**To:** design office
**Subject:** Kick-off, vertical wall mural printer

A regional purchasing body for schools, clinics and public housing wants pictures and signs printed straight onto interior walls by its own staff. Sign painters are booked out, and foil peels. It will tender a framework for 300 machines a year. We need a printer that stands on the floor in front of a wall and prints on it.

**Printing**
- Picture from 0.5 m to 2.6 m above the floor, at least 0.8 m wide per set-up. Longer walls must be possible.
- Walls out of true by up to 50 mm within one set-up.
- Five inks including white, 350 ml of each (2.0 kg in all).
- Touch-dry when the machine moves on, on plaster, tile and glass.
- Speeds: 500 mm/s up the wall, 100 mm/s along it, 20 mm/s toward it.

**Site**
- Rooms with 3.5 m ceilings. No fixing to wall, floor or ceiling.
- At most 2.0 m high when moved between rooms, and 55 kg complete.
- 230 V socket, at most 250 W.

**Safety**
- Must not tip when tilted 10 degrees in any direction.
- A stop button at the operator's place halts all motion. Nothing restarts until someone resets it, also after a power cut.
- Nothing may drop when power fails.

**Ownership**
- The buyer's workshops do the repairs. Wear parts must be standard sizes or come with drawings, and be changed with hand tools.
- Bids are ranked on price. Aim for EUR 12,000 delivered, with no tooling that 300 a year can't repay.

Please come back with a layout, the main sizes and a verdict on each point above.

**Design reasoning**

## What the wall asks for

The picture is 2.1 m high and at least 0.8 m wide, and drops only fly a few millimetres straight. So a small head must cover the area in upright strips, with its gap held by a third, short axis. Touch-dry on glass rules out water-based ink; I take UV ink and a lamp that trails the heads on the upward stroke. The lamp sits below the heads, so they must rise past the picture's top by that distance.

Load cases:
- Lift: carriage, full tanks and chain, estimated at 86 N.
- Travel: everything but the track, about 43 kg with ink.
- Tilt: full tanks at the top of the mast.

## Layout

| Question | Chosen | Rejected, and why |
|---|---|---|
| Moving along the wall | Platform on a levelled rail frame | Wheels on the floor: 1 mm of grit under a 340 mm wheelbase moves the picture 2600/340 = 7.6 mm at the top |
| Mast | Two 40 x 40 columns, 280 mm over both | One 80 mm column: the nozzles stand up to 402 mm from the mast's middle, so wheel play grows 402/57 = 7 times; with wheels at 157 mm it grows 2.6 times |
| Lift | Toothed belt | Screw: 16 mm steel over 2.4 m whirls near 6 turns/s; a 10 mm lead needs 50 |
| Travel | Fixed belt in the rail's slot | Rack: its pitch must be matched at every joint to a further frame |

## Frame and mast

The mass limit and the price settle the frame: slotted aluminium profile, sawn to length, with bought brackets and slot nuts. There are 16 m of the 40 x 40 section. At 1.2 kg/m that is 19 kg; steel tube 40 x 40 x 2 would be 38 kg and take the machine past 55 kg.

The track is 1500 x 530 mm on six levelling castors. On these alone the machine would tip toward the wall at 8 degrees, so two arms under the rails each carry a foot 355 mm out from the track's middle. These feet are wound up for moving. The mast top is at 3185 mm. Two columns alone are too limp along the wall: 10 N at the top bends them 10 x 2937³ / (3 x 70,000 x 140,000) = 9 mm. Two braces, fixed at 2118 mm, bring that under 1 mm, taking joints and braces as rigid.

The columns are 1000 mm lengths with 500 mm extensions, joined by splice bars ground to 11.9 mm for the 12 mm slot. Hinges at 1685 mm let the upper mast fold down.

## Rolling without play

Each of four blocks has two flat rollers on top of the rail, which carry the weight, and two guide rollers in its outer slot, which also hold the platform down. The eight flat rollers share 43 x 9.81 = 422 N, or 53 N each on average. All rollers are acetal on 626 bearings. The guide rollers' axles shift in their holes to take up play. Six similar wheels run on the columns' outer slots, and two eccentrics press one side in.

## Three driven axes

| Axis | Needs | Has |
|---|---|---|
| Lift | 86 + 10 friction + 18 to accelerate at 2 m/s² = 114 N | 0.64 N m servo x 3 / 15.9 mm = 121 N, rated 115 N |
| Travel | 43 kg x (1 m/s² + 5% rolling drag) = 64 N | 1.2 N m stepper x 5 / 11.5 mm = 520 N, about 470 N after gear losses; rated 120 N and limited to 200 N to spare the 6 mm belt |
| Reach | a few newtons of friction and cable drag | stepper and Tr8 x 2 screw, 100 N at 1 A; set to 0.25 A and 25 N to save power |

The lift motor's brake holds 1.3 x 3 / 15.9 mm = 245 N. The reach screw locks itself. Travel is level and has no brake. Only the lift gets a servo; steppers on the other two serve the price.

The reach stroke is 70 mm. Two distance sensors measure the wall, which is traced once before printing. The head is drawn back for each return and step.

## Ink, heads and cover

Two four-channel heads stand in line, white above colour, so white lands first on the way up. Dowels locate them. Five tanks plug into self-closing couplings on the carriage. A magnetic cover with foam pads keeps the nozzles dark, and a syringe in its ports primes them.

## Pieces and how they are made

At 300 machines a year the guide and flat rollers number 2,400 each and the roller blocks 1,200, in two hands, so nothing gets a die.

| Pieces | Material | Process | What it asks of the shape |
|---|---|---|---|
| Rails, columns, braces, beams, foot arms | 6063-T6 | sawn profile, anodised | straight lengths, few holes |
| Roller and wheel blocks, motor plates, clamps | 6061-T6 | milled | plain prisms |
| Deck, ties, carriage plate | 6061-T6 | laser-cut, drilled | flat, one thickness |
| Cabinet, covers and guards | 5052-H32, mostly 1.2 mm | laser-cut, bent, powder coated | bend radius equal to thickness |
| Rollers, wheels, idlers | acetal | turned | round |
| Shafts, idler axle | stainless 303 | turned or drawn bar | |
| Splice bars | stainless 304 | laser-cut, ground | |
| Nozzle cover, brace feet, flag | steel DC01 | laser-cut, bent | |
| Belt hood | PA12 | sintered | 2 mm walls |

Bought: motors, drivers, belts, pulleys, guides, bearings, heads, tanks, lamp, sensors, supplies, computer, castors, feet and hinges.

## Power, stop and cables

A cabinet on the mast holds the 48 V and 24 V supplies, main board and stop board. The stop button drops two relays, which cut all three drives and the lamp and let the brake close. One relay holds itself in, so after a stop or a power cut no drive runs until reset is pressed.

Seven round plugs leave the cabinet, no two with the same number of pins. The carriage's leads run in a drag chain hung at 1640 mm, just under the fold, so with the carriage parked low no cable is fixed above the hinge.

## Building and servicing

1. Bolt the track and its foot arms; roll the platform frame on from its end.
2. Add the deck with stubs, lift motor, lift shaft and pulley guard, then the travel motor, its belt and the apron.
3. Splice on the lower columns, lower the carriage over them and set the eccentrics.
4. Add the upper mast, top idler and lift belt.
5. Hang the cabinet, then fit braces, console and motor cover.

The control panel comes off on four screws and opens the carriage's wiring while tanks and chain stay on.

## Verdicts

- **Height 0.5 to 2.6 m:** met. All inks reach down to 0.39 m, and the lamp passes everything up to 2.89 m.
- **Width 0.8 m:** met, 894 mm of travel. Further frames can be joined, with a longer belt.
- **Wall 50 mm out of true:** met at a 3 mm gap, with 20 mm left to draw the head back.
- **Inks:** met, 5 x 350 ml.
- **Touch-dry:** not shown; to be tested on plaster, tile and glass at 500 mm/s.
- **Speeds:** met by rating. At steady speed the lift needs 96 of its 115 N, and its peak of 340 N covers the start of each stroke.
- **Ceiling:** met, 3261 mm over the tank caps with the carriage at its top. No fixing: met, the machine stands on its own feet.
- **Moving height:** met, about 1.7 m folded. The braces must first be unscrewed, the lock bars slid back and the top idler let down.
- **Mass:** not settled. The parts drawn sum to about 50 kg, or 52 kg with ink, which leaves 3 of the 55 kg for the missing guards and switching edges. Their mass has to be worked out; to be weighed with all of them on.
- **Power 250 W:** likely missed, to be tested. Lift 58, lamp 60, heads 30, computer 25, main board 8 and reach 6 make 187 W; at its full 1 A the reach motor would take 24. At 80% for the lift motor and 88% for the supplies, that is (187 + 15) / 0.88 = 230 W. Fans, stirrer and wall-following board add about 10 / 0.88 = 11 W, which leaves 9 W for the brake's coil, the home switches and the travel motor's holding current. So the current of the standing travel motor must be cut; how far has to be worked out.
- **Tilt 10 degrees:** met by estimate with the mast up, to be tested; not settled for the folded machine. With full tanks at the top, the centre of mass lies about 1170 mm up, 80 mm toward the wall from the track's middle and at most 380 mm along it. The arms' feet at 355 mm give atan((355 - 80) / 1170) = 13 degrees toward the wall, and the end castors at 660 mm give atan((660 - 380) / 1170) = 13 along the track. Away from the wall the front castors at 245 mm give atan((245 + 80) / 1170) = 16. End castors at 590 mm would give 10 along the track, with no margin. For the folded machine, on its wheels with the arms' feet wound up, the angle has yet to be worked out.
- **Stop, reset, no drop:** stop and reset are provided for by the relay circuit, to be tested. No drop is likely missed: if relay and brake take 50 ms, a guess, even a standing carriage falls 11 mm before the brake closes and 0.43² / (2 x 19.2 m/s²) = 5 mm more until it holds. The lift driver must carry the load until the brake has closed; the stored energy and the relay's delay for that have to be worked out. Travel has no brake and coasts about 43 x 0.1² / (2 x 21 N of drag) = 10 mm.
- **Repairs:** met for bearings and belts, which are standard sizes, and for the acetal wheels, which come with drawings; the work takes a bearing puller, a vice and circlip pliers. Missed for print heads, dampers and lamp, which are bought types without a standard size. Will the buyer accept named types, with spares and fitting drawings?
- **Price:** not costed; parts, assembly and delivery have to be added up against the EUR 12,000. Sawn profile, bent sheet, the two steppers and the absence of dies serve it.

A hazard I don't accept: the lift belt's long run, the wheels, the rollers and the guides are open, so the work area must be kept clear. A guard covers the lift belt's run-in at its lower pulley, and an apron closes the front of the travel belt's idlers; the top idler turns 3.1 m up. Guards must also cover the idlers from the wall's side and the run-in points of wheels and rollers, and soft switching edges over the head, under head and carriage, and on the sides of platform, head, screen and tray must stop the machine within their own give. Their shape and fixing have to be worked out.

The carriage comes down at 200 mm/s, as a guessed 50 ms for relay and brake is already 25 mm at 500 mm/s. At 200 it is 10 mm, but the motor may be dead for all that time. The carriage then gains (86 - 10) / 8.8 x 0.05 = 0.43 m/s and falls 11 mm more. From 0.63 m/s the brake's 245 + 10 - 86 = 169 N stops the 8.8 kg in another 10 mm, so the edges below need at least 31 mm of give. The edge over the head rises at 500 mm/s and needs 28 mm. A return over 2.1 m takes 10.5 s instead of 4.2.

Trade-offs I accept: a white base uses half of each head's nozzle width. In a corner the frame's ends leave about 140 mm unprinted on the left and 430 mm on the right.

## Still able to pinch

The model that follows has no guards yet on wheels, rollers and the idlers' wall side, and no switching edges. These hold up its release, as do the carriage's fall at a power cut, the standing travel motor's current and the buyer's answer on print heads, dampers and lamp.

design.py (build123d, millimetres) builds the pieces and their assembly, and ends with product, the parts list, where each made piece names the folder of its shop programs. Part 1 of 5:

FILE: design.py
"""Vertical wall mural printer. x runs along the wall, y toward the wall, z up."""

import math
from collections import defaultdict
from functools import cache

from build123d import *


X, Y, Z = Vector(1, 0, 0), Vector(0, 1, 0), Vector(0, 0, 1)
BOTH = (-1, 1)
CUT = Mode.SUBTRACT

# ---------------------------------------------------------------- stock and standards
SHEET = 1.2  # covers; the inside bend radius equals the thickness
PITCH = {3: 0.5, 4: 0.7, 5: 0.8, 6: 1.0, 8: 1.25}  # ISO metric coarse
TAP_DRILL = {3: 2.5, 4: 3.3, 5: 4.2, 6: 5.0, 8: 6.8}
CLEAR = {3: 3.4, 4: 4.5, 5: 5.5, 6: 6.6, 8: 9.0}
CAP_HEAD = {3: 5.5, 4: 7.0, 5: 8.5, 6: 10.0, 8: 13.0}  # ISO 4762
SLIP, GRIP = 0.02, 0.01  # off a shaft that slides into a hub; on one that a bearing is pressed over (k5)
CLINCH_HOLE = 4.2  # M3 self-clinching nuts and standoffs
BEARINGS = {"626": (6, 10.2, 19, 6), "6001": (12, 17.1, 28, 8), "6800": (10, 12.9, 19, 5)}  # bore, inner ring, outside, width
KEYWAY = {11: (4, 2.5, 1.8), 12: (4, 2.5, 1.8), 15: (5, 3, 2.3)}  # DIN 6885 by shaft: side of the key, depth in the shaft, depth in the hub
KEY_L, KEY_AT = 16, 8  # its middle lies so far from the belt's, toward the hub

# slotted profiles, slot 8
P40, P30 = 40, 30
SLOT_W, SLOT_CAVITY, SLOT_FLOOR, CORE_BORE, CORE_THREAD = 8.2, 12, 5.8, 6.8, 24
SLOT_SEAT = 1  # both edges of the mouth are broken at 45 degrees, and the wheels run on them
LIP = {P40: 3.0, P30: 2.2}
CORNER_VOID = {P40: (13, 11.6, 4.5), P30: (10.5, 6.4, 2)}  # offset, width, corner radius
NUT_L, NUT_W, NUT_T = 13, 11.5, 5
SLOT_NUT_T = {4: NUT_T, 6: NUT_T, 8: 6.4}
BRACKET_L, BRACKET_W, BRACKET_T, BRACKET_HOLE = 38, 35, 4, 20

# ---------------------------------------------------------------- track (datum: the floor under its middle)
TRACK_L, TRACK_W, RAIL_Z = 1500, 530, 105
RAIL_Y, RAIL_TOP = (TRACK_W - P40) / 2, RAIL_Z + P40 / 2
CASTOR_X, CASTOR_H, CASTOR_D, CASTOR_TRAIL = 660, RAIL_Z - P40 / 2, 50, 48
CASTOR_SWIVEL = {(-1, -1): 48, (0, -1): 20, (1, -1): 0, (-1, 1): 35, (0, 1): -70, (1, 1): -20}
FOOT_ARM_X, FOOT_ARM_L, FOOT_ARM_END = 560, 640, 20  # under both rails, clear of the castors' swivel; a foot so far from each wall-side end
TRAVEL_BELT_W, TRAVEL_BELT_T, TRAVEL_BELT_H = 6, 1.3, 2.4  # HTD 3M: width, back, height over the teeth; teeth down in the front rail's top slot
BELT_FLOOR = RAIL_Z + SLOT_FLOOR
END_STOP_X = (-585, 685)  # the screws that lock the belt's anchors are the stops
ANCHOR_X, ANCHOR_H, ANCHOR_THREAD, WASHER_T = (-49, 40), 9.7, 22, 3  # from the stop screw, outward
SHOE_L, SHOE_W, SHOE_T, SHOE_TOP, SHOE_SCREWS = 44, 9, 4, -7, (-17, -10)  # its top lies so far under the slot's lips
SHOE_TEETH, SHOE_GROOVE_W, SHOE_GROOVE_DEPTH, BELT_PINCH, BELT_RAMP = (8, 3), 2.1, 1.2, 0.1, 20
BELT_END = ANCHOR_X[0] + SHOE_TEETH[0] * SHOE_TEETH[1] + 0.5
SHOE_MESH, BELT_BED_W, BELT_BED_DEPTH = (ANCHOR_X[0] + BELT_END + 0.5) / 2, TRAVEL_BELT_W + 0.2, TRAVEL_BELT_T - BELT_PINCH
BELT_BED_L = BELT_END - ANCHOR_X[0] + BELT_BED_W
FLAG_X, FLAG_W, FLAG_OUT, FLAG_H, FLAG_T = 632, 34, 28, 24, 2  # lies under the home switch for the last 22 before the right-hand stop
TRAVEL_EYE = Vector(325, -205, -P30)  # home switch under the platform

# ---------------------------------------------------------------- platform (datum: top of the left edge, over the track's middle)
PLATFORM = Vector(-248, 0, 185)
PLATFORM_L, PLATFORM_W, SIDE_W = 370, 570, 2 * P30
CROSS_L = PLATFORM_L - 2 * SIDE_W
CROSS_Y = (-270, -197, 15, 270)  # the inner two
CROSS_SCREW_SUNK = 39.2  # the heads bear on the core of the side beam's inner cell
BLOCK_L, BLOCK_W, BLOCK_H, BLOCK_LEG, BLOCK_STEP = 72, 31, 41, 18, 28
GUIDE_X, BLOCK_SCREW_X, LOAD_X = (15, 57), 45, (15, 50)  # from the platform's edge
GUIDE_HOLE, NUT_POCKET, NUT_POCKET_DEPTH = 7.5, (13.4, 13.2, 2.2), 9  # each guide roller's axle can be shifted 0.75
ROLLER_D, ROLLER_W, WHEEL_D, WHEEL_W, CROWN, IDLER_D, IDLER_W = 30, 10, 40, 13, 5.5, 40, 7
LOAD_D, LOAD_W = 28, 16
SPACER_D, SPACER_L, IDLER_SPACER_L, TYRE_BORE, TYRE_LIP, AXLE_HOLE = 10, 6, 22.5, 18.91, 16, 6.2
CLIP_GROOVE_D, CLIP_GROOVE_W = 20, 1.1  # DIN 472 circlip for a bore of 19
PRELOAD = 0.05  # how far a tread is pressed in


def flank(d, z):
    """The radius of a wheel's 45 degree flank, z beside its middle."""
    return d / 2 + CROWN * (math.sqrt(2) - 1) - z


def ride(d):
    """How far the axle of a wheel stands off the face whose slot it runs in."""
    return flank(d, SLOT_W / 2 + SLOT_SEAT) - PRELOAD


GUIDE_Y = TRACK_W / 2 + ride(ROLLER_D)
LOAD_Z = RAIL_TOP + LOAD_D / 2 - PRELOAD - PLATFORM.Z
DECK_X, DECK_Y, DECK_T = (48, 309), (-12, 282), 8
DECK_SCREWS = [(x, y) for x in (160, 295) for y in CROSS_Y[2:]]
DECK_WINDOWS = [(225, 295, 40, 125), (145, 212, 40, 165)]  # under the two motors

TRAVEL_X, TRAVEL_Z, TRAVEL_TEETH = 257, 50, 24
TRAVEL_PLATE_W, TRAVEL_PLATE_H, MOTOR_PLATE_T, TRAVEL_PLATE_FEET = 100, 71, 10, 38
NEMA23_HOLES, NEMA23_PILOT, MOTOR_SHAFT = 47.14, 38.1, 14
COUPLING_Y, COUPLING_D, COUPLING_L, COUPLING_HUB, COUPLING_DISC, COUPLING_SCREWS = -14, 40, 44, 25, (20, 23), (11, 34)
TRAVEL_SHAFT_D, TRAVEL_BAR, TRAVEL_SHAFT_Y, FLAT = 10, 12, (-249, -38), 0.5
IDLER_PLATE_W, IDLER_PLATE_T, IDLER_PLATE_Z, IDLER_X = 68, 8, (-58.5, 65), 23
IDLER_PLATE_Y = CROSS_Y[1] - P30 / 2
IDLER_Z = BELT_FLOOR + TRAVEL_BELT_H - 0.1 + IDLER_D / 2 - PLATFORM.Z

LIFT_X, LIFT_Z, LIFT_TEETH, LIFT_BELT_W, LIFT_BELT_T = 102, 49, 20, 15, 1.65  # HTD 5M
LIFT_MOTOR_X, LIFT_MOTOR_Y, MOTOR_TEETH, REDUCER_TEETH, REDUCER_Y = 183, 183, 16, 48, 211  # belt 330-5M
SERVO_HOLES, SERVO_PILOT, SERVO_SHAFT, LIFT_PLATE_W, LIFT_PLATE_H, LIFT_PLATE_FEET = 49.5, 50, 11, 70, 76, 22  # 60 mm servo flange
PILLOW_W, PILLOW_T, PILLOW_H, PILLOW_FEET, PILLOW_Y = 44, 14, 61, 15, (112, 166)
LIFT_SHAFT_D, LIFT_COLLAR_D, LIFT_SHAFT_Y = 12, 15, (103, 220)
HOOD_R, HOOD_END, HOOD_Y, HOOD_WALL, HOOD_LUG, HOOD_LUG_T = 43, 36, (191, 224), 2, 12, 3  # over the reducer belt
HOOD_SCREWS = [(LIFT_X + s * (HOOD_END - HOOD_LUG / 2), HOOD_Y[0] - HOOD_LUG / 2) for s in BOTH]
PULLEY_GUARD_Z, PULLEY_GUARD_SCREWS = 14, [(LIFT_X + s * PILLOW_FEET, y + t * PILLOW_T / 2) for s in BOTH for t, y in zip(BOTH, PILLOW_Y)]
APRON_X, APRON_Z, APRON_SCREWS = (75, 295), (-85, -2), (110, 260)  # between the front roller blocks

TRAY_Y, TRAY_T = (-PLATFORM_W / 2, -57), 2
TRAY_SCREWS = [(x, -167) for x in (15, 355)]
DRIVER_COVER = ((0, 316), (-262, -90), (TRAY_T, 70))
DRIVER_COVER_SCREWS, DRIVER_COVER_LIP = [(x, CROSS_Y[0]) for x in (77, 287)], 18
DRIVER_VENT_X, DRIVER_VENT_PITCH, DRIVER_VENT_Z = (60, 256), 15.2, 40
DRIVERS, DRIVER_HOLES, CABLE_WAY_X = [(45, -176), (183, -176)], 56, 114
MOTOR_COVER = ((142, 312), (-14, 285), (0, 113))
MOTOR_COVER_SCREWS, MOTOR_COVER_LIP = [(325, y) for y in (55, 220)], 19

# ---------------------------------------------------------------- mast (x and y as the platform, z from the floor)
MAST_X, MAST_Y, MAST_W = 110, 135, 280
COLUMN_Y = (MAST_W - P40) / 2
MAST_FRONT, MAST_BACK = MAST_X - P40 / 2, MAST_X + P40 / 2
MAST_FOOT, STUB_TOP, COLUMN_L, EXTENSION_L = PLATFORM.Z + DECK_T, 685, 1000, 500
FOLD_Z, EXTENSION_Z = STUB_TOP + COLUMN_L, STUB_TOP + 2 * COLUMN_L
BAR_L, BAR_W, BAR_SCREWS = 140, SLOT_CAVITY - 0.1, (-55, -20, 20, 55)
HINGE_R, HINGE_L, HINGE_W, HINGE_T, HINGE_HOLE = 4.5, 22, 38, 4, 13.5
TIE_H, TIE_T, TIE_CORNER, TIE_SCREWS, TIE_Z = 45, 6, 4, 11, (462, 1101, 1640, 2255, 2755)
TOP_BEAM_Z, TOP_BEAM_T = 3130, 10
CHEEK_L, CHEEK_T, CHEEK_H, CHEEK_Y, CHEEK_SCREWS = 43, 10, 55, 17, 13
AXLE_D, AXLE_L, TAKE_UP = 10, 2 * CHEEK_Y + CHEEK_T, 12  # the top idler rises in slots; it is drawn halfway
TOP_IDLER = Vector(LIFT_X, MAST_Y, TOP_BEAM_Z + TAKE_UP / 2)
EYE_DROP, EYE_PLATE_W = 62, 20  # the lift's home switch hangs under the lowest tie
BUFFER_D, BUFFER_H, BUFFER_SEAT = 20, 14, 6
BRACE_LEAN, BRACE_L = 5.5, 1984
DISC_X, DISC_Z, DISC_R, DISC_T, DISC_BEND, DISC_SLOT_R, DISC_SLOT_W, DISC_SCREWS = 20.5, 2118, 68, 3, 4, 55, 7, 52
BRACE_OFFSET, SLEEVE_D = CORNER_VOID[P40][0], 8  # the pivot bolt passes the profile's corner voids, in a sleeve that takes its pull
_lean = math.radians(BRACE_LEAN)
BRACE_X = MAST_BACK + DISC_X + BRACE_OFFSET / math.cos(_lean) + (DISC_Z - PLATFORM.Z) * math.tan(_lean)
BRACE_PIVOT = (DISC_Z - PLATFORM.Z) / math.cos(_lean) + BRACE_OFFSET * math.tan(_lean)
BRACE_LOCK = BRACE_PIVOT - math.sqrt(DISC_SLOT_R ** 2 - BRACE_OFFSET ** 2)
FOOT_X, FOOT_W, FOOT_L, FOOT_T, FOOT_HOLE, FOOT_SOLE_HOLE = 351, 34, 38, 3, 24, 16
FOOT_SLOT_X, FOOT_BRACE_X = PLATFORM_L - P30 / 2 - FOOT_X, BRACE_X - FOOT_HOLE * math.tan(_lean) - FOOT_X
CHAIN_Y, CHAIN_W, CHAIN_T, CHAIN_R, CHAIN_X, CHAIN_LOOP_Z, CHAIN_END, CHAIN_LINK = 60, 40, 20, 38, 119, 310, 20, 30
ARM_Z, ARM_L, ARM_END, CROSSBAR_X, CROSSBAR_L = 1178, 500, 278, -43, 370
CROSSBAR_Y = ARM_END - ARM_L - P40 / 2
POST_H, POST_FEET, SCREEN_X, SCREEN_TILT, DESK_X, DESK_DROOP, ADAPTER_X, ADAPTER_HOLES = 35, 24, 15, 15, 295, 6, 222, 44
SCREEN_W, SCREEN_H, SCREEN_T, SCREEN_OUT, SCREEN_DROP, VESA = 310, 253, 45, 74, 31, 100  # VESA 100
DESK, DESK_T, DESK_CORNER, DESK_SCREWS = ((-94, 94), (-190, -18), (-20, -8)), 2, 16, [(-20, -40), (20, -40), (0, -68)]
STOP_X, STOP_BOX, STOP_WALL, STOP_FEET, STOP_BOSS = 300, (50, 60, 40), 2.5, 12, 5  # on the free end of the cross bar

# ---------------------------------------------------------------- cabinet (datum: the middle of its back)
CABINET = Vector(MAST_BACK, MAST_Y, 781.5)
CABINET_D, CABINET_H, CABINET_LIP = 42.8, 592, 15
CABINET_MID = CABINET_D / 2
CABINET_MOUNTS = [(s * COLUMN_Y, t * 270) for s in BOTH for t in BOTH]
LID_SCREWS = [(s * 131, z) for s in BOTH for z in (-240, -80, 105, 240)]
INLET_Z, SWITCH_Z, OUTLET_Z, USB_Z, OUTLET_HOLES, USB_HOLES = 186, 142, 72, 5, 28, 14
INLET_CUT, SWITCH_CUT, OUTLET_CUT = (27.6, 31.4), (22, 28), (24, 31)
# GX16 sockets as (y, bottom or top, pins): no two have the same number of pins, so no plug fits another's socket
SOCKETS = {"stop": (-100, 1, 3), "usb": (-55, 1, 5), "power": (40, 1, 4), "data": (80, 1, 8), "signals": (-105, -1, 10), "drives": (-72, -1, 6), "home": (-39, -1, 7)}
FANS, FAN_HOLES = (0, 60), 12
SUPPLY_48, SUPPLY_24 = (55, 135, 115, 215), (58, -150, 97, 159)  # y, z, width, length
MAIN_BOARD, STOP_BOARD = (-55, -150, 100, 160), (-52, 57, 76, 120)
EARTH_STUD, LID_STUD, PILLAR, BOARD_T, BOARD_INSET = (-75, 235), (-105, 222), 8, 1.6, 5
STOP_BOARD_PLUGS = {"J1": (19, -60), "J2": (3, -60), "J3": (-18, 60), "J4": (-16, -60), "J5": (14, 60), "J6": (-38, 36)}  # at its edges

# ---------------------------------------------------------------- carriage (datum: the middle of its plate's face, between the columns)
CARRIAGE = Vector(75, MAST_Y, 486)
PLATE_T, PLATE_H, PLATE_Y = 10, 142, (-165.8, 335)
PLATE_WINDOWS = [(-128, -42, -56, 56), (32, 94, -56, 56), (190, 322, 14, 28), (190, 322, -28, -14)]
WHEEL_Y, WHEEL_PITCH = MAST_W / 2 + ride(WHEEL_D), 57
WHEEL_BLOCK_T, WHEEL_BLOCK_W, WHEEL_BLOCK_SEAT = 16, 25, 7
CAM_D, CAM_H, CAM_THROW = 14, 8, 1  # two eccentrics press the wall-side wheel block in
CLAMP_Z, CLAMP_H, CLAMP_W, CLAMP_T, CLAMP_SCREWS = 35, 45, 48, 14, 16
GUIDE_RAIL_Y, GUIDE_RAIL_L, GUIDE_RAIL_Z, GUIDE_RAIL_SCREWS, GUIDE_H, GUIDE_HOLES = 130, 200, 40, (12.5, 62.5, 137.5, 187.5), 13, 10  # MGN12H
SCREW_X, MOUNT_Y, MOUNT_T, MOUNT_H, MOUNT_SCREWS, NEMA17_HOLES, SCREW_LEAD = -41, 105, 8, 48, 14, 31, 2
HEAD_BOARD, SENSOR_HOLES, REACH_EYE = (-85, 0, 120, 80), 10, Vector(0, 170, 17)
CONTROL = ((-110, 9), (PLATE_Y[0] - SHEET, 133), (-PLATE_H / 2 - SHEET, PLATE_H / 2 + SHEET))
CONTROL_SCREWS, CONTROL_END_SCREWS, CONTROL_SCREW_X = (-115, 70), (-45, 45), 4  # the end flange, screwed to the plate, carries the tanks
PANEL_X, PANEL_Y, PANEL_Z = CONTROL[0][0] - SHEET, (-165, CONTROL[1][1]), (-70, 53.7)
PANEL_SCREWS = [(y, z) for y in (-158.5, 120) for z in (-60, 44)]
PANEL_WINDOWS = [(-152, 105, -64, 53), (90, 124.5, -46, 20)]  # behind the panel
LCD_AT, LCD_WINDOW, LCD_HEADER = (-25, -7), (66, 17), (-13, 15.5)
KEYS = [(-57, -44), (-43.5, -44), (-30, -44), (-16.5, -44), (0, 21)]
JOG_BUTTONS = [(113, 8), (113, -34)]
CONTROL_VENT_Y, CONTROL_VENT_Z = (-113, 65), -14
FOLLOW_BOARD, FOLLOW_PILLAR = (-25, -5, 120, 114), 18
FOLLOW_BOARD_PLUGS = {"J1": (60, -39), "J2": (-60, 37), "J3": (-60, 23), "J4": (-60, -38), "J5": (-60, -1), "J6": (-60, -13), "J7": (-60, 11), "J9": (60, -24)}
PH_PITCH = 2  # JST PH plugs
CLIPS = [Vector(x, 124, -PLATE_H / 2) for x in (-61, -79.5, -98)]  # hold the leads of the lamp and both wall sensors
STRIP_L, STRIP_W, STRIP_HOLES, STRIP_PITCH, STRIP_H = 72, 22, 31.5, 9.5, 12  # six-way terminal strip
LASER, LASER_H, LASER_D, LASER_L, LASER_FEET = Vector(-14, 78, CONTROL[2][1]), 62, 18, 60, 14
TANKS = ((CONTROL[0][0] - SHEET, -45), (-163, 163), (CONTROL[2][1], 198.6))
TANK_X, TANK_PITCH, TANK_W, TANK_L, TANK_H, TANK_NECK, TANK_OUTLET = -78, 65, 58, 62, 112, 40, -12
TANK_Y = [k * TANK_PITCH for k in range(-2, 3)]
SPIGOT_D, INK_FLANGE_D, INK_FLANGE_T, INK_DROP = 6, 16, 1.5, 12  # the tanks plug into couplings in the roof
TANK_SKIRT, TANK_NOTCH, TANK_SCREWS, TANK_FOOT_SCREWS = 54, 104, [(y, 62) for y in (-143, -36, 75)], [(-34, y) for y in (-130, 110)]
TANK_VENT_Z, TANK_VENT_PITCH = 154, 28.5
LID_TOP, LID_LIP, LID_SCREW_Y, LID_SCREW_Z, CAP_D, CAP_H = 201.2, 14.5, 95, 192, 50, 24

# ---------------------------------------------------------------- head (datum: the head plate's face, between the two print heads)
HEAD = CARRIAGE + Vector(-87, 351, 0)
REACH_RANGE = (-20, 50)
HEAD_PLATE_X, HEAD_PLATE_T, SLIDE_T, SLIDE_L = (-75.5, 66), 10, 8, 166
SLIDE_SCREWS, GUIDE_BLOCK_Y, STOP_PIN_Y, STOP_PIN_D = (-60, 0, 60), -116, -101, 6
NUT_BLOCK_Y, NUT_BLOCK_T, NUT_BLOCK_H, NUT_SCREWS = -162, 12, 30, 8
NUT_X = SCREW_X + CARRIAGE.X - HEAD.X
HEAD_BOX_X, HEAD_BOX_L, SHELF_LIP = (-76.8, 76), 136, 17
SHELF_SCREWS = [(70, -30), (70, -106), (-50, -5)]
SHELF_FITTINGS = [(x, y) for y in (-92, -44) for x in (-12, 12)]
SHELF_SPARE_HOLES = [(x, -44) for x in (-36, 36, 60)]
HEAD_LID_SCREWS = [(y, s * 62) for y in (-18, -118) for s in BOTH]
PRINT_HEAD_Z, NOZZLE_WINDOW, FLANGE_POCKET, FLANGE_DEPTH = 25, (48, 28), (72, 39), 4
PRINT_HEAD_SCREWS, INLETS = [(-30, -11), (-30, 11), (30, 0)], (-19.5, -6.5, 6.5, 19.5)
PRINT_HEAD_PINS, PIN_D, SLIDE_PINS, PIN_DEPTH = [(-30, 0), (30, 11)], 3, (-30, 30), 7
NOZZLE_PLATE, GUARD_Y = (37, 18), 1  # the guard frame round it stands proud of the head plate
MAGNETS, MAGNET_D, MAGNET_T = [(s * 52, t * 40) for s in BOTH for t in BOTH], 10, 5
NOZZLE_COVER_T, COVER_RIM, COVER_PLAY, COVER_TAB, PORT_D = 1, 10, 0.3, (30, 66), 6
PAD, PAD_WINDOW, PAD_T = (56, 36), (38, 19), 3  # the guard frame squeezes the foam by a third
BARB_D = 3  # for ink tube 4 x 2.5
SENSOR_Y, SENSOR_H, SENSOR_BRACKET_W, BRACKET_SHEET, LAMP_SHEET = -104, 19, 38, 2, 3
LAMP_W, LAMP_L, LAMP_H, LAMP_DROP, LAMP_WEB_Y, LAMP_SCREWS = 52, 100, 36, 42, -28, [(-16, -14), (16, -14)]
RIBBON_W, RIBBON_T = 32, 0.5

# ---------------------------------------------------------------- ranges, from stop to stop
_butt = CAP_HEAD[6] / 2 + 12.9 - LOAD_X[0]  # the outer load roller meets the head of the stop screw
TRAVEL_RANGE = (round(END_STOP_X[0] + _butt - PLATFORM.X, 1), round(END_STOP_X[1] - _butt - PLATFORM_L - PLATFORM.X, 1))
LIFT_RANGE = (-130, TOP_BEAM_Z - TIE_H / 2 - BUFFER_H - CARRIAGE.Z - CLAMP_Z - CLAMP_H / 2)
LOW_BUFFER_Z = CARRIAGE.Z + CONTROL[2][0] + LIFT_RANGE[0] - BUFFER_D / 2


# ================================================================ features
def at(point, way=Z, x=None):
    return Location(Plane(origin=Vector(point), x_dir=x, z_dir=way))


def slab(xs, ys, zs, mode=Mode.ADD):
    with Locations((min(xs), min(ys), min(zs))):
        Box(*(abs(b - a) for a, b in (xs, ys, zs)), align=Align.MIN, mode=mode)


def about(size, middle=0):
    return middle - size / 2, middle + size / 2


def rods(points, way, d, length, mode=Mode.ADD):
    with Locations(*[at(p, way) for p in points]):
        Cylinder(d / 2, length, align=(Align.CENTER, Align.CENTER, Align.MIN), mode=mode)


def holes(points, face, d, depth):
    """Plain holes into the face that looks along `face`."""
    rods(points, -face, d, depth, CUT)


def cones(points, face, d, small, depth):
    with Locations(*[at(p, -face) for p in points]):
        Cone(d / 2, small / 2, depth, align=(Align.CENTER, Align.CENTER, Align.MIN), mode=CUT)


def tapped(points, face, d, depth):
    """Blind threads; the tap drill runs three pitches deeper and ends in its point."""
    drilled = depth + 3 * PITCH[d]
    holes(points, face, d, depth)
    holes(points, face, TAP_DRILL[d], drilled)
    cones([Vector(p) - face * drilled for p in points], face, TAP_DRILL[d], 0, TAP_DRILL[d] / 2 / math.tan(math.radians(70)))


def doweled(points, face, d, depth):
    """Blind reamed holes that grip a dowel; the drill runs deeper and ends in its point."""
    drill = d - 0.2
    holes(points, face, d - 2 * GRIP, depth)
    holes(points, face, drill, depth + 2)
    cones([Vector(p) - face * (depth + 2) for p in points], face, drill, 0, drill / 2 / math.tan(math.radians(70)))


def keyway(d, z):
    """For a parallel key, on the +x side of a shaft."""
    side, depth, _ = KEYWAY[d]
    prism(obround(KEY_L + 0.2, side), [(d / 2 - depth, 0, z)], X, Z, side, CUT)


def counterbored(points, face, d, sunk, depth):
    holes(points, face, CLEAR[d], depth)
    holes(points, face, CAP_HEAD[d] + 1, sunk)


def countersunk(points, face, d, depth):
    holes(points, face, CLEAR[d], depth)
    cones(points, face, 2.24 * d, CLEAR[d], (2.24 * d - CLEAR[d]) / 2)  # ISO 10642


def seat(point, face, d, depth):
    """A bore for a bearing or a pilot, with its lead-in."""
    holes([point], face, d, depth)
    cones([point], face, d + 1, d, 0.5)


def bearing_seat(point, face, size):
    _, _, outside, width = BEARINGS[size]
    seat(point, face, outside - 0.02, width)  # N7


def prism(shape, points, way, x, depth, mode=Mode.ADD):
    for p in points:
        extrude(at(p, way, x) * shape, depth, dir=way, mode=mode)


def rounded(w, h, r):
    with BuildSketch(mode=Mode.PRIVATE) as s:
        RectangleRounded(w, h, r)
    return s.sketch


def obround(length, width):
    with BuildSketch(mode=Mode.PRIVATE) as s:
        SlotOverall(length, width)
    return s.sketch


def polygon(points):
    with BuildSketch(mode=Mode.PRIVATE) as s:
        Polygon(*points, align=None)
    return s.sketch


def hexagon(across_flats):
    with BuildSketch(mode=Mode.PRIVATE) as s:
        RegularPolygon(across_flats / 2, 6, major_radius=False)
    return s.sketch


def turned(points):
    """Revolves an outline of (radius, z) about z."""
    revolve(Plane.XZ * polygon(points), Axis.Z)


def row(count, pitch, middle=0):
    return [middle + (k - (count - 1) / 2) * pitch for k in range(count)]


def square(side):
    return [(a * side / 2, b * side / 2) for a in BOTH for b in BOTH]


def corners(board):
    u, v, w, h = board
    return [(u + a * (w / 2 - BOARD_INSET), v + b * (h / 2 - BOARD_INSET)) for a in BOTH for b in BOTH]


def diagonal(board):
    return corners(board)[::3]


def bend(corner, a, b, span, t=SHEET, r=None):
    """A quarter bend at an outer corner line; its legs leave along a and b, and it runs over span on the third axis."""
    outer, along = (r or t) + t, Vector(*(abs(v) for v in a.cross(b)))
    centre = Vector(corner) + (a + b) * outer + along * span[0]
    arcs = [Edge.make_three_point_arc(centre - a * q, centre - (a + b).normalized() * q, centre - b * q) for q in (outer, outer - t)]
    ends = [Edge.make_line(centre - v * outer, centre - v * (outer - t)) for v in (a, b)]
    extrude(Face(Wire(arcs + ends)), span[1] - span[0], dir=along)


def pan(box, base, sides, t=SHEET, r=None):
    """Sheet on the named faces of a box ("-x", "+z"): the base, and a flange bent from it for each side."""
    side_of = lambda name: ("xyz".index(name[1]), name[0] == "+")
    inward = lambda name: (X, Y, Z)[side_of(name)[0]] * (-1 if name[0] == "+" else 1)
    spans = {}
    for name in (base, *sides):
        (i, high), span = side_of(name), [list(pair) for pair in box]
        span[i][not high] = box[i][high] + (-t if high else t)
        for other in (base, *sides):
            j, far = side_of(other)
            if j != i:
                span[j][far] += ((r or t) + t if base in (name, other) else t + 0.2) * (-1 if far else 1)
        spans[name] = span
    slab(*spans[base])
    for name in sides:
        (i, high), (j, far), corner = side_of(base), side_of(name), [0, 0, 0]
        corner[i], corner[j] = box[i][high], box[j][far]
        bend(corner, inward(base), inward(name), spans[base][3 - i - j], t, r)
        slab(*spans[name])


def belt_line(wheels, closed):
    """Edges round wheels (x, y, r); r is negative for a wheel on the right. An open line starts and ends under its wheels."""
    on = lambda w, turn: Vector(w[0] + w[2] * math.sin(turn), w[1] - w[2] * math.cos(turn))
    pairs = list(zip(wheels, wheels[1:] + wheels[:1] * closed))
    turns = [math.atan2(b[1] - a[1], b[0] - a[0]) - math.asin((b[2] - a[2]) / math.dist(a[:2], b[:2])) for a, b in pairs]
    ways = [turns[-1], *turns] if closed else [0, *turns, 0]
    arcs = [Edge.make_tangent_arc(on(w, p), Vector(math.cos(p), math.sin(p)), on(w, q)) for w, p, q in zip(wheels, ways, ways[1:])]
    return arcs + [Edge.make_line(on(a, turn), on(b, turn)) for (a, b), turn in zip(pairs, turns)]


def tip_radius(teeth, pitch):
    return teeth * pitch / 2 / math.pi - {3: 0.38, 5: 0.57}[pitch]  # HTD pitch line offset


# ================================================================ slotted profiles
@cache
def section(size, cells=1):
    """One or two square cells, with a T-slot in every outer face, a core bore in each and rounded corner voids."""
    half, (offset, void, void_r) = size / 2, CORNER_VOID[size]
    under, wide = half - LIP[size], SLOT_CAVITY / 2
    belly = [(wide, 10.6), (7, 8.2), (4.6, SLOT_FLOOR)] if size == P40 else [(wide, 7.4), (4.4, SLOT_FLOOR)]
    side = [(SLOT_W / 2, half + 1), (SLOT_W / 2, under), (wide, under), *belly]
    middles = row(cells, size)
    with BuildSketch(mode=Mode.PRIVATE) as s:
        RectangleRounded(size * cells, size, 1.5)
        with Locations(*[Location((x, 0), turn) for x in middles for turn in (0, 180)], Location((middles[0], 0), 90), Location((middles[-1], 0), -90)):
            Polygon(*[(-x, y) for x, y in side], *side[::-1], align=None, mode=CUT)
        mouths = [v for v in s.vertices() if any(abs(abs(v.X - x) - SLOT_W / 2) + abs(abs(v.Y) - half) < 1e-4 for x in middles)
                  or abs(abs(v.Y) - SLOT_W / 2) + abs(abs(v.X) - half * cells) < 1e-4]
        chamfer(mouths, SLOT_SEAT)
        with Locations(*[(x, 0) for x in middles]):
            Circle(CORE_BORE / 2, mode=CUT)
        with Locations(*[(a * (middles[-1] + offset), b * offset) for a in BOTH for b in BOTH]):
            RectangleRounded(void, void, void_r, mode=CUT)
        if cells == 2:
            wall = [(7.4, -13.4), (7.4, -6.2), (9.2, -4.4), (9.2, 4.4), (7.4, 6.2), (7.4, 13.4)]
            Polygon(*wall, *[(-x, -y) for x, y in wall], align=None, mode=CUT)
    return s.sketch


def profile(length, size=P40):
    with BuildPart() as p:
        extrude(section(size), length)
    return p.part


def make_rail():
    return profile(TRACK_L)


def make_end_member():
    return profile(TRACK_W - 2 * P40)


def make_column():
    return profile(COLUMN_L)


def make_extension():
    return profile(EXTENSION_L)


def make_screen_arm():
    return profile(ARM_L)


def make_cross_bar():
    return profile(CROSSBAR_L)


def make_foot_arm():
    """The foot's stem passes through the core, so that it can be wound up for moving."""
    with BuildPart() as p:
        extrude(section(P40), FOOT_ARM_L)
        holes([(0, SLOT_FLOOR + 1, FOOT_ARM_L - FOOT_ARM_END)], Y, SLOT_W, 2 * SLOT_FLOOR + 2)
    return p.part


def make_mast_stub():
    with BuildPart() as p:
        extrude(section(P40), STUB_TOP - MAST_FOOT)
        holes([(0, 0, 0)], -Z, 8, CORE_THREAD)  # M8 in the core bore
    return p.part


def make_cross_beam():
    with BuildPart() as p:
        extrude(section(P30), CROSS_L)
        holes([(0, 0, 0)], -Z, 8, CORE_THREAD)  # M8 in the core bore
        holes([(0, 0, CROSS_L)], Z, 8, CORE_THREAD)
    return p.part


def make_side_beam():
    with BuildPart() as p:
        extrude(section(P30, 2), PLATFORM_W)
        counterbored([(SIDE_W / 2, 0, PLATFORM_W / 2 + y) for y in CROSS_Y], X, 8, CROSS_SCREW_SUNK, SIDE_W)
    return p.part


def make_brace():
    with BuildPart() as p:
        extrude(Plane.XY.offset(-5) * section(P40), BRACE_L + 5)
        split(bisect_by=Plane.XY.rotated((0, BRACE_LEAN, 0)))
        holes([(-BRACE_OFFSET, P40 / 2, BRACE_PIVOT)], Y, SLEEVE_D + 0.2, P40)
    return p.part


# ================================================================ rollers and wheels
def tyre_bore(half):
    """For a pressed 626 bearing, which lies between a lip and a circlip."""
    holes([(0, 0, half)], Z, TYRE_LIP, 2 * half)
    seat((0, 0, half), Z, TYRE_BORE, half + 3)
    rods([(0, 0, 3)], Z, CLIP_GROOVE_D, CLIP_GROOVE_W, CUT)


def tyre(d, width):
    """A round crown between two flanks, which bear along the slot's seats: 52 MPa under 85 N, half of what acetal takes."""
    half, tangent = width / 2, CROWN / math.sqrt(2)
    with BuildPart() as p:
        with BuildSketch(Plane.XZ):
            with BuildLine():
                crown = ThreePointArc((flank(d, tangent), -tangent), (d / 2, 0), (flank(d, tangent), tangent))
                Polyline(crown @ 1, (flank(d, half), half), (0, half), (0, -half), (flank(d, half), -half), crown @ 0)
            make_face()
        revolve(axis=Axis.Z)
        tyre_bore(half)
    return p.part


def make_guide_roller():
    return tyre(ROLLER_D, ROLLER_W)


def make_load_roller():
    """A flat tread that spans the top slot and runs on both its lips: 36 MPa under 85 N."""
    with BuildPart() as p:
        Cylinder(LOAD_D / 2, LOAD_W)
        chamfer(p.edges().filter_by(GeomType.CIRCLE), 0.4)
        tyre_bore(LOAD_W / 2)
    return p.part


def make_carriage_wheel():
    return tyre(WHEEL_D, WHEEL_W)


def make_belt_idler():  # the rail's slot keeps it on its bearing
    with BuildPart() as p:
        Cylinder(IDLER_D / 2, IDLER_W)
        chamfer(p.edges().filter_by(GeomType.CIRCLE), 0.4)
        holes([(0, 0, IDLER_W / 2)], Z, TYRE_LIP, IDLER_W)
        seat((0, 0, IDLER_W / 2), Z, TYRE_BORE, 6)
    return p.part


def spacer(length):
    with BuildPart() as p:
        rods([(0, 0, 0)], Z, SPACER_D, length)
        chamfer(p.edges().filter_by(GeomType.CIRCLE), 0.3)
        holes([(0, 0, length)], Z, AXLE_HOLE, length)
    return p.part


def make_wheel_spacer():
    return spacer(SPACER_L)


def make_idler_spacer():
    return spacer(IDLER_SPACER_L)


# ================================================================ track
def make_belt_anchor():
    """Datum: under the slot's lips, at the stop screw. Its nose keeps the belt in the shoe's teeth; a screw in its tail draws the belt tight."""
    with BuildPart() as p:
        slab(ANCHOR_X, about(NUT_W), (-ANCHOR_H, 0))
        slab((ANCHOR_X[0], ANCHOR_X[0] + SHOE_L + 0.5), about(NUT_W), (-ANCHOR_H, SHOE_TOP), CUT)
        prism(obround(BELT_BED_L, BELT_BED_W), [(SHOE_MESH, 0, SHOE_TOP)], Z, X, BELT_BED_DEPTH, CUT)
        holes([(0, 0, 0)], Z, 6, ANCHOR_H)  # M6
        holes([(x, 0, 0) for x in SHOE_SCREWS], Z, 3, ANCHOR_H)  # M3
        tapped([(ANCHOR_X[1], 0, -ANCHOR_H / 2)], X, 5, ANCHOR_THREAD)
    return p.part


def make_belt_shoe():
    """Eight of the belt's teeth lie in the cross grooves."""
    with BuildPart() as p:
        slab((ANCHOR_X[0], ANCHOR_X[0] + SHOE_L), about(SHOE_W), (SHOE_TOP - SHOE_T, SHOE_TOP))
        for x in row(*SHOE_TEETH, SHOE_MESH):
            slab(about(SHOE_GROOVE_W, x), about(SHOE_W), (SHOE_TOP - SHOE_GROOVE_DEPTH, SHOE_TOP), CUT)
        countersunk([(x, 0, SHOE_TOP - SHOE_T) for x in SHOE_SCREWS], -Z, 3, SHOE_T)
    return p.part


def make_home_flag():
    with BuildPart() as p:
        pan((about(FLAG_W), (0, FLAG_OUT), about(FLAG_H)), "-y", ("+z",), FLAG_T)
        holes([(0, FLAG_T, 0)], Y, CLEAR[6], FLAG_T)
    return p.part


# ================================================================ platform
def make_roller_block():
    """Datum: the top of its outer corner. Each guide roller is pushed into the rail's slot and locked by its own axle screw, from below;
    the outer one's nut lies in the side beam, the inner one's in the pocket."""
    axle_y = PLATFORM_W / 2 - GUIDE_Y
    with BuildPart() as p:
        slab((0, BLOCK_L), (0, BLOCK_W), (-BLOCK_H, 0))
        slab((0, BLOCK_L), (BLOCK_LEG, BLOCK_W), (-BLOCK_H, -BLOCK_STEP), CUT)
        holes([(x, axle_y, -BLOCK_H) for x in GUIDE_X], -Z, GUIDE_HOLE, BLOCK_H)
        counterbored([(BLOCK_SCREW_X, axle_y, -BLOCK_H)], -Z, 6, 8, BLOCK_H)
        prism(rounded(*NUT_POCKET), [(GUIDE_X[1], axle_y, 0)], -Z, X, NUT_POCKET_DEPTH, CUT)
        tapped([(x, BLOCK_W, LOAD_Z + P30) for x in LOAD_X], Y, 6, 15)
    return p.part


def make_mirrored_roller_block():
    with BuildPart() as p:
        mirror(make_roller_block(), Plane.YZ)
    return p.part


def make_deck():
    with BuildPart() as p:
        slab(DECK_X, DECK_Y, (0, DECK_T))
        fillet(p.edges().filter_by(Axis.Z), 4)
        for x0, x1, y0, y1 in DECK_WINDOWS:
            prism(rounded(x1 - x0, y1 - y0, 8), [((x0 + x1) / 2, (y0 + y1) / 2, 0)], Z, X, DECK_T, CUT)
        holes([(x, y, DECK_T) for x, y in DECK_SCREWS], Z, CLEAR[6], DECK_T)
        countersunk([(MAST_X, MAST_Y + s * COLUMN_Y, 0) for s in BOTH], -Z, 8, DECK_T)
        holes([(MAST_FRONT - BRACKET_HOLE, MAST_Y + s * COLUMN_Y, DECK_T) for s in BOTH], Z, 6, DECK_T)  # M6
        holes([(x, y, DECK_T) for x, y in HOOD_SCREWS], Z, 4, DECK_T)  # M4
        holes([(LIFT_X + s * PILLOW_FEET, y + t * PILLOW_T / 2, DECK_T) for s in BOTH for t, y in zip(BOTH, PILLOW_Y)], Z, CLEAR[5], DECK_T)
        holes([(TRAVEL_X + s * TRAVEL_PLATE_FEET, -MOTOR_PLATE_T / 2, DECK_T) for s in BOTH], Z, CLEAR[5], DECK_T)
        # slots tension the reducer belt
        prism(obround(12, 6.6), [(LIFT_MOTOR_X + s * LIFT_PLATE_FEET, LIFT_MOTOR_Y + MOTOR_PLATE_T / 2, 0) for s in BOTH], Z, X, DECK_T, CUT)
    return p.part


def make_travel_motor_plate():
    """NEMA 23 face."""
    axle = TRAVEL_Z - DECK_T
    with BuildPart() as p:
        slab(about(TRAVEL_PLATE_W), (-MOTOR_PLATE_T, 0), (0, TRAVEL_PLATE_H))
        seat((0, 0, axle), Y, NEMA23_PILOT + 0.1, MOTOR_PLATE_T)
        holes([(u, 0, axle + v) for u, v in square(NEMA23_HOLES)], Y, 4, MOTOR_PLATE_T)  # M4
        tapped([(s * TRAVEL_PLATE_FEET, -MOTOR_PLATE_T / 2, 0) for s in BOTH], -Z, 5, 14)
    return p.part


def make_lift_motor_plate():  # 60 mm servo flange
    axle = LIFT_Z - DECK_T
    with BuildPart() as p:
        slab(about(LIFT_PLATE_W), (0, MOTOR_PLATE_T), (0, LIFT_PLATE_H))
        seat((0, 0, axle), -Y, SERVO_PILOT + 0.1, MOTOR_PLATE_T)
        holes([(u, 0, axle + v) for u, v in square(SERVO_HOLES)], -Y, 5, MOTOR_PLATE_T)  # M5
        tapped([(s * LIFT_PLATE_FEET, MOTOR_PLATE_T / 2, 0) for s in BOTH], -Z, 5, 9.5)
    return p.part


def make_bearing_block():
    """Seat for a 6001."""
    axle = LIFT_Z - DECK_T
    with BuildPart() as p:
        slab(about(PILLOW_W), (0, PILLOW_T), (0, PILLOW_H))
        holes([(0, 0, axle)], -Y, 24, PILLOW_T)
        bearing_seat((0, 0, axle), -Y, "6001")
        tapped([(s * PILLOW_FEET, PILLOW_T / 2, PILLOW_H) for s in BOTH], Z, 4, 8)  # pulley guard
        tapped([(s * PILLOW_FEET, PILLOW_T / 2, 0) for s in BOTH], -Z, 5, 14)
    return p.part


def make_idler_plate():  # seat for a 6800
    with BuildPart() as p:
        slab(about(IDLER_PLATE_W), (-IDLER_PLATE_T, 0), IDLER_PLATE_Z)
        holes([(0, 0, TRAVEL_Z)], Y, 16, IDLER_PLATE_T)
        bearing_seat((0, -IDLER_PLATE_T, TRAVEL_Z), -Y, "6800")
        holes([(s * IDLER_X, 0, IDLER_Z) for s in BOTH], Y, 6, IDLER_PLATE_T)  # M6
        holes([(s * IDLER_X, 0, -P30 / 2) for s in BOTH], Y, CLEAR[6], IDLER_PLATE_T)
    return p.part


TRAVEL_SHAFT_L = TRAVEL_SHAFT_Y[1] - TRAVEL_SHAFT_Y[0]
TRAVEL_SHOULDERS = (IDLER_PLATE_Y - IDLER_PLATE_T + BEARINGS["6800"][3] - TRAVEL_SHAFT_Y[0], TRAVEL_SHAFT_L - 22)
TRAVEL_FLATS, FLAT_L = (12, TRAVEL_SHAFT_L - 10), 12


def journal(d, length, seat=0):
    """A shaft's end as (diameter, distance from its face): a slip fit for a hub, then a bearing's seat up to the shoulder."""
    slip, tight, start = d - SLIP, d + GRIP, length - seat
    if not start:
        return [(tight - 1, 0), (tight, 0.5), (tight, length)]
    return [(slip - 1, 0), (slip, 0.5), *([(slip, start - 0.5), (tight, start), (tight, length)] if seat else [(slip, length)])]


def shaft(ends, middle, length):
    front, rear = ([(d / 2, z) for d, z in end] + [(middle / 2 - 0.3, end[-1][1]), (middle / 2, end[-1][1] + 0.3)] for end in ends)
    turned([(0, 0), *front, *[(r, length - z) for r, z in rear[::-1]], (0, length)])


TRAVEL_ENDS = (journal(TRAVEL_SHAFT_D, TRAVEL_SHOULDERS[0], 6), journal(TRAVEL_SHAFT_D, TRAVEL_SHAFT_L - TRAVEL_SHOULDERS[1]))


def make_travel_shaft():
    r, bar = TRAVEL_SHAFT_D / 2, TRAVEL_BAR / 2
    with BuildPart() as p:
        shaft(TRAVEL_ENDS, TRAVEL_BAR, TRAVEL_SHAFT_L)
        for z in TRAVEL_FLATS:
            slab((r - FLAT, bar), about(2 * bar), about(FLAT_L, z), CUT)
    return p.part


LIFT_KEYS = ((LIFT_COLLAR_D, MAST_Y + KEY_AT - LIFT_SHAFT_Y[0]), (LIFT_SHAFT_D, REDUCER_Y - KEY_AT - LIFT_SHAFT_Y[0]))
LIFT_SEAT = PILLOW_Y[0] - LIFT_SHAFT_Y[0]
LIFT_ENDS = (journal(LIFT_SHAFT_D, LIFT_SEAT, LIFT_SEAT), journal(LIFT_SHAFT_D, LIFT_SHAFT_Y[1] - PILLOW_Y[1], LIFT_SEAT))


def make_lift_shaft():
    with BuildPart() as p:
        shaft(LIFT_ENDS, LIFT_COLLAR_D - SLIP, LIFT_SHAFT_Y[1] - LIFT_SHAFT_Y[0])
        for d, z in LIFT_KEYS:
            keyway(d, z)
    return p.part


def make_belt_hood():  # keeps fingers out of the reducer belt's nip
    axle, (y0, y1) = LIFT_Z - DECK_T, HOOD_Y
    with BuildPart() as p:
        for wall, mode in ((0, Mode.ADD), (HOOD_WALL, CUT)):
            with BuildSketch(Plane.XZ.offset(wall - y1)):
                with Locations((wall - HOOD_R, 0)):
                    Rectangle(HOOD_R + HOOD_END, axle + HOOD_R - wall, align=Align.MIN)
                fillet(vertices().group_by(Axis.X)[0].sort_by(Axis.Y)[-1], HOOD_R - wall)
            extrude(amount=y1 - y0 - 2 * wall, mode=mode)
        prism(obround(2 * axle + LIFT_SHAFT_D + 4, LIFT_SHAFT_D + 4), [(0, y0, 0)], Y, Z, HOOD_WALL, CUT)
        for x, y in HOOD_SCREWS:
            slab(about(HOOD_LUG, x - LIFT_X), about(HOOD_LUG, y), (0, HOOD_LUG_T))
        holes([(x - LIFT_X, y, HOOD_LUG_T) for x, y in HOOD_SCREWS], Z, CLEAR[4], HOOD_LUG_T)
    return p.part


def make_pulley_guard():
    """It sits on both bearing blocks, and the lift belt runs through its roof."""
    width, top = PILLOW_W + 4 * SHEET + 0.2, DECK_T + PILLOW_H + SHEET
    with BuildPart() as p:
        pan((about(width, LIFT_X), (PILLOW_Y[0] - PILLOW_T, PILLOW_Y[1] + PILLOW_T), (PULLEY_GUARD_Z, top)), "+z", ("-x", "+x"))
        prism(rounded(10, 22, 2), [(LIFT_X + s * 16, MAST_Y, top) for s in BOTH], -Z, X, SHEET, CUT)
        holes([(x, y, top) for x, y in PULLEY_GUARD_SCREWS], Z, CLEAR[4], SHEET)
    return p.part


def make_belt_apron():  # keeps fingers from the travel belt's idlers
    front = -PLATFORM_W / 2 - TRAY_T
    with BuildPart() as p:
        slab(APRON_X, (front, -PLATFORM_W / 2), APRON_Z)
        fillet(p.edges().filter_by(Axis.Y), 2)
        holes([(x, front, -P30 / 2) for x in APRON_SCREWS], -Y, CLEAR[4], TRAY_T)
    return p.part


DRIVER_PILLARS = [(x, y + s * DRIVER_HOLES) for x, y in DRIVERS for s in BOTH]


def make_driver_tray():
    with BuildPart() as p:
        slab((0, PLATFORM_L), TRAY_Y, (0, TRAY_T))
        fillet(p.edges().filter_by(Axis.Z), 2)
        prism(rounded(IDLER_PLATE_W + 6, 46, 3), [(TRAVEL_X, -231, 0)], Z, X, TRAY_T, CUT)  # belt and idler plate
        holes([(x, y, TRAY_T) for x, y in TRAY_SCREWS + DRIVER_COVER_SCREWS], Z, CLEAR[4], TRAY_T)
        holes([(x, y, TRAY_T) for x, y in DRIVER_PILLARS], Z, CLINCH_HOLE, TRAY_T)
    return p.part


def make_driver_cover():
    (x0, x1), (y0, y1), (z0, z1) = DRIVER_COVER
    lip = (x0 + 2 * SHEET, x1 - 2 * SHEET)
    with BuildPart() as p:
        pan(DRIVER_COVER, "+z", ("-x", "+x", "-y", "+y"))
        slab((x0 + SHEET + 0.1, x1 - SHEET - 0.1), (y0, y0 + SHEET), (z0, z0 + 2 * SHEET), CUT)
        pan((lip, (y0 - DRIVER_COVER_LIP, y0 + SHEET), (z0, z0 + 8)), "-z", ("+y",))
        holes([(x, y, z0 + SHEET) for x, y in DRIVER_COVER_SCREWS], Z, CLEAR[4], SHEET)
        prism(obround(30, 6), [(x, y0, DRIVER_VENT_Z) for middle in DRIVER_VENT_X for x in row(6, DRIVER_VENT_PITCH, middle)], Y, Z, SHEET, CUT)
        prism(obround(2 * (TRAVEL_Z - z0) + 16, 16), [(TRAVEL_X, y1, z0)], -Y, Z, SHEET, CUT)  # travel shaft
        prism(rounded(76, 84, 6), [(CABLE_WAY_X, y1, z0)], -Y, X, SHEET, CUT)  # cables
    return p.part


def make_motor_cover():
    (x0, x1), (y0, y1), (z0, z1) = MOTOR_COVER
    with BuildPart() as p:
        pan(MOTOR_COVER, "+z", ("-x", "+x", "-y", "+y"))
        slab((x1 - SHEET, x1), (y0 + SHEET + 0.1, y1 - SHEET - 0.1), (z0, z0 + 2 * SHEET), CUT)
        pan(((x1 - SHEET, x1 + MOTOR_COVER_LIP), (40, 232), (z0, z0 + 8)), "-z", ("-x",))
        holes([(x, y, z0 + SHEET) for x, y in MOTOR_COVER_SCREWS], Z, CLEAR[4], SHEET)
        slab((x0, x0 + SHEET), (y0, y1), (z0, DECK_T + 0.3), CUT)
        slab((x0 + SHEET, x1 - SHEET), (y0, y0 + SHEET), (z0, 30), CUT)  # cables
        slab((TRAVEL_X - TRAVEL_PLATE_W / 2 - 4, x1 - SHEET), (y0, y0 + SHEET), (z0, DECK_T + TRAVEL_PLATE_H + 3), CUT)
        prism(rounded(30, 2 * (LIFT_Z + 36), 5), [(x0, REDUCER_Y, 0)], X, Y, SHEET, CUT)  # reducer belt
    return p.part


# ================================================================ mast
def make_splice_bar(width=BAR_W):
    """Ground to slide in the slot, so that the two lengths line up within 0.1."""
    with BuildPart() as p:
        slab(about(BAR_L), about(width), (-NUT_T, 0))
        chamfer(p.edges().filter_by(Axis.Z), 1 + (width - BAR_W) / 2)
        holes([(x, 0, 0) for x in BAR_SCREWS], Z, 6, NUT_T)  # M6
    return p.part


TIE_HOLES = [(s * COLUMN_Y, t * TIE_SCREWS) for s in BOTH for t in BOTH]
TIE_FITTINGS = [(CHAIN_Y - MAST_Y + s * 12, 0) for s in BOTH] + [(-33, s * SENSOR_HOLES) for s in BOTH]  # chain end, switch plate

CHEEK_HOLES = [(s * CHEEK_Y, t * CHEEK_SCREWS) for s in BOTH for t in BOTH]


def tie_blank(t):
    slab((0, t), about(MAST_W), about(TIE_H))


def make_cross_tie():
    with BuildPart() as p:
        tie_blank(TIE_T)
        chamfer(p.edges().filter_by(Axis.X), TIE_CORNER)
        countersunk([(TIE_T, y, z) for y, z in TIE_HOLES], X, 6, TIE_T)
    return p.part


def make_tapped_tie():
    with BuildPart() as p:
        add(make_cross_tie())
        holes([(TIE_T, y, z) for y, z in TIE_FITTINGS], X, 4, TIE_T)  # M4
    return p.part


def make_switch_plate():
    with BuildPart() as p:
        slab((-TIE_T, 0), about(EYE_PLATE_W), (-EYE_DROP - 2 * SENSOR_HOLES, 2 * SENSOR_HOLES))
        fillet(p.edges().filter_by(Axis.X), 2)
        holes([(0, 0, s * SENSOR_HOLES) for s in BOTH], X, CLEAR[4], TIE_T)
        holes([(0, 0, s * SENSOR_HOLES - EYE_DROP) for s in BOTH], X, 4, TIE_T)  # M4
    return p.part


def make_top_beam():
    with BuildPart() as p:
        tie_blank(TOP_BEAM_T)
        chamfer(p.edges().filter_by(Axis.X), TIE_CORNER)
        counterbored([(TOP_BEAM_T, y, z) for y, z in TIE_HOLES], X, 6, 6, TOP_BEAM_T)
        counterbored([(TOP_BEAM_T, y, z) for y, z in CHEEK_HOLES], X, 5, 5, TOP_BEAM_T)
    return p.part


def make_idler_cheek():
    """A screw from above draws the idler's axle up the slot. 170 N a strand takes 3 mm, one tooth of the belt 2.5."""
    with BuildPart() as p:
        slab((-CHEEK_L, 0), about(CHEEK_T), (-TIE_H / 2, CHEEK_H - TIE_H / 2))
        prism(obround(TAKE_UP + AXLE_D + 0.2, AXLE_D + 0.2), [(LIFT_X - MAST_BACK, -CHEEK_T / 2, TAKE_UP / 2)], Y, Z, CHEEK_T, CUT)
        holes([(LIFT_X - MAST_BACK, 0, CHEEK_H - TIE_H / 2)], Z, CLEAR[5], CHEEK_H - TIE_H / 2 - TAKE_UP)
        tapped([(0, 0, s * CHEEK_SCREWS) for s in BOTH], X, 5, 13)
        tapped([(LIFT_X - MAST_BACK, 0, -TIE_H / 2)], -Z, 6, 12)
    return p.part


def make_idler_axle():
    with BuildPart() as p:
        Cylinder(AXLE_D / 2, AXLE_L)
        chamfer(p.edges().filter_by(GeomType.CIRCLE), 0.5)
        holes([(AXLE_D / 2, 0, s * CHEEK_Y) for s in BOTH], X, 5, AXLE_D)  # M5
    return p.part


def make_brace_plate():
    """Datum: the column's corner at the height of the pivot. The arc slot takes the brace's lock screw at any lean."""
    with BuildPart() as p:
        pan(((0, DISC_X), (-DISC_T, P40 - 2), about(2 * DISC_R)), "-y", ("-x",), DISC_T, DISC_BEND)
        with BuildSketch(Plane.XZ):
            with Locations((DISC_X, 0)):
                Circle(DISC_R)
            split(bisect_by=Plane.YZ.offset(DISC_X))
        extrude(amount=DISC_T)
        with BuildSketch(Plane.XZ):
            with Locations((DISC_X, 0)):
                SlotArc(Edge.make_circle(DISC_SLOT_R, start_angle=-86, end_angle=86), DISC_SLOT_W)
        extrude(amount=DISC_T, mode=CUT)
        holes([(DISC_X, 0, 0)], Y, CLEAR[6], DISC_T)
        holes([(DISC_T, P40 / 2, s * DISC_SCREWS) for s in BOTH], X, CLEAR[6], DISC_T)
    return p.part


def make_brace_foot():
    with BuildPart() as p:
        pan((about(FOOT_W), (-FOOT_L, 0), (0, FOOT_L)), "-z", ("+y",), FOOT_T)
        holes([(FOOT_SLOT_X, -FOOT_SOLE_HOLE, FOOT_T)], Z, CLEAR[6], FOOT_T)
        holes([(FOOT_BRACE_X, 0, FOOT_HOLE)], Y, CLEAR[6], FOOT_T)
    return p.part


def make_mouse_tray():
    """Datum: the axis of its hinge."""
    (x0, x1), (y0, y1), (z0, z1) = DESK
    edge, c = 2 * DESK_T, DESK_CORNER
    with BuildPart() as p:
        pan(((x0, x1), (y0 + c, y1 - c), (z0, z1)), "+z", ("-x", "+x"), DESK_T)
        pan(((x0 + c, x1 - c), (y0, y1), (z0, z1)), "+z", ("-y",), DESK_T)
        prism(rounded(x1 - x0 - 2 * edge, y1 - y0 - edge, c - edge), [(0, (y0 + y1 + edge) / 2, z1 - DESK_T)], Z, X, DESK_T)
        holes([(x, y, z1) for x, y in DESK_SCREWS], Z, CLEAR[4], DESK_T)
    return p.part


# ================================================================ cabinet
CABINET_PILLARS = diagonal(SUPPLY_48) + diagonal(SUPPLY_24) + corners(MAIN_BOARD) + corners(STOP_BOARD)
FAN_SCREWS = [(CABINET_MID + s * FAN_HOLES, y + s * FAN_HOLES) for y in FANS for s in BOTH]


def make_cabinet():
    w, h = MAST_W / 2, CABINET_H / 2
    lip = (-h + 6, h - 6)
    with BuildPart() as p:
        pan(((0, CABINET_D), (-w, w), (-h, h)), "-x", ("-y", "+y", "-z", "+z"))
        for s, side in zip(BOTH, ("-y", "+y")):
            slab((CABINET_D - 2 * SHEET, CABINET_D), (s * w, s * (w - SHEET)), (-h, h), CUT)
            pan(((CABINET_MID, CABINET_D), sorted((s * w, s * (w - CABINET_LIP))), lip), "+x", (side,))
        holes([(CABINET_D, y, z) for y, z in LID_SCREWS], X, CLINCH_HOLE, SHEET)
        holes([(SHEET, y, z) for y, z in CABINET_MOUNTS], X, CLEAR[6], SHEET)
        holes([(SHEET, y, z) for y, z in CABINET_PILLARS], X, CLINCH_HOLE, SHEET)
        holes([(SHEET, *EARTH_STUD)], X, 4, SHEET)
        for z, size in ((INLET_Z, INLET_CUT), (SWITCH_Z, SWITCH_CUT), (OUTLET_Z, OUTLET_CUT), (USB_Z, (13, 13))):  # IEC 60320 C14, rocker, C13, USB-B
            prism(rounded(*size, 0.5), [(CABINET_MID, -w, z)], Y, X, SHEET, CUT)
        holes([(CABINET_MID, -w, z + s * apart) for z, apart in ((OUTLET_Z, OUTLET_HOLES), (USB_Z, USB_HOLES)) for s in BOTH], -Y, CLEAR[3], SHEET)
        for y, s, _ in SOCKETS.values():
            holes([(CABINET_MID, y, s * h)], Z * s, 16.2, SHEET)  # GX16
        holes([(x, y, -h) for x, y in FAN_SCREWS], -Z, CLEAR[3], SHEET)
        for length, offsets in ((26, (-2.6, 2.6)), (14, (-7.8, 7.8))):
            prism(obround(length, 3.6), [(CABINET_MID, y + d, -h) for y in FANS for d in offsets], Z, X, SHEET, CUT)
    return p.part
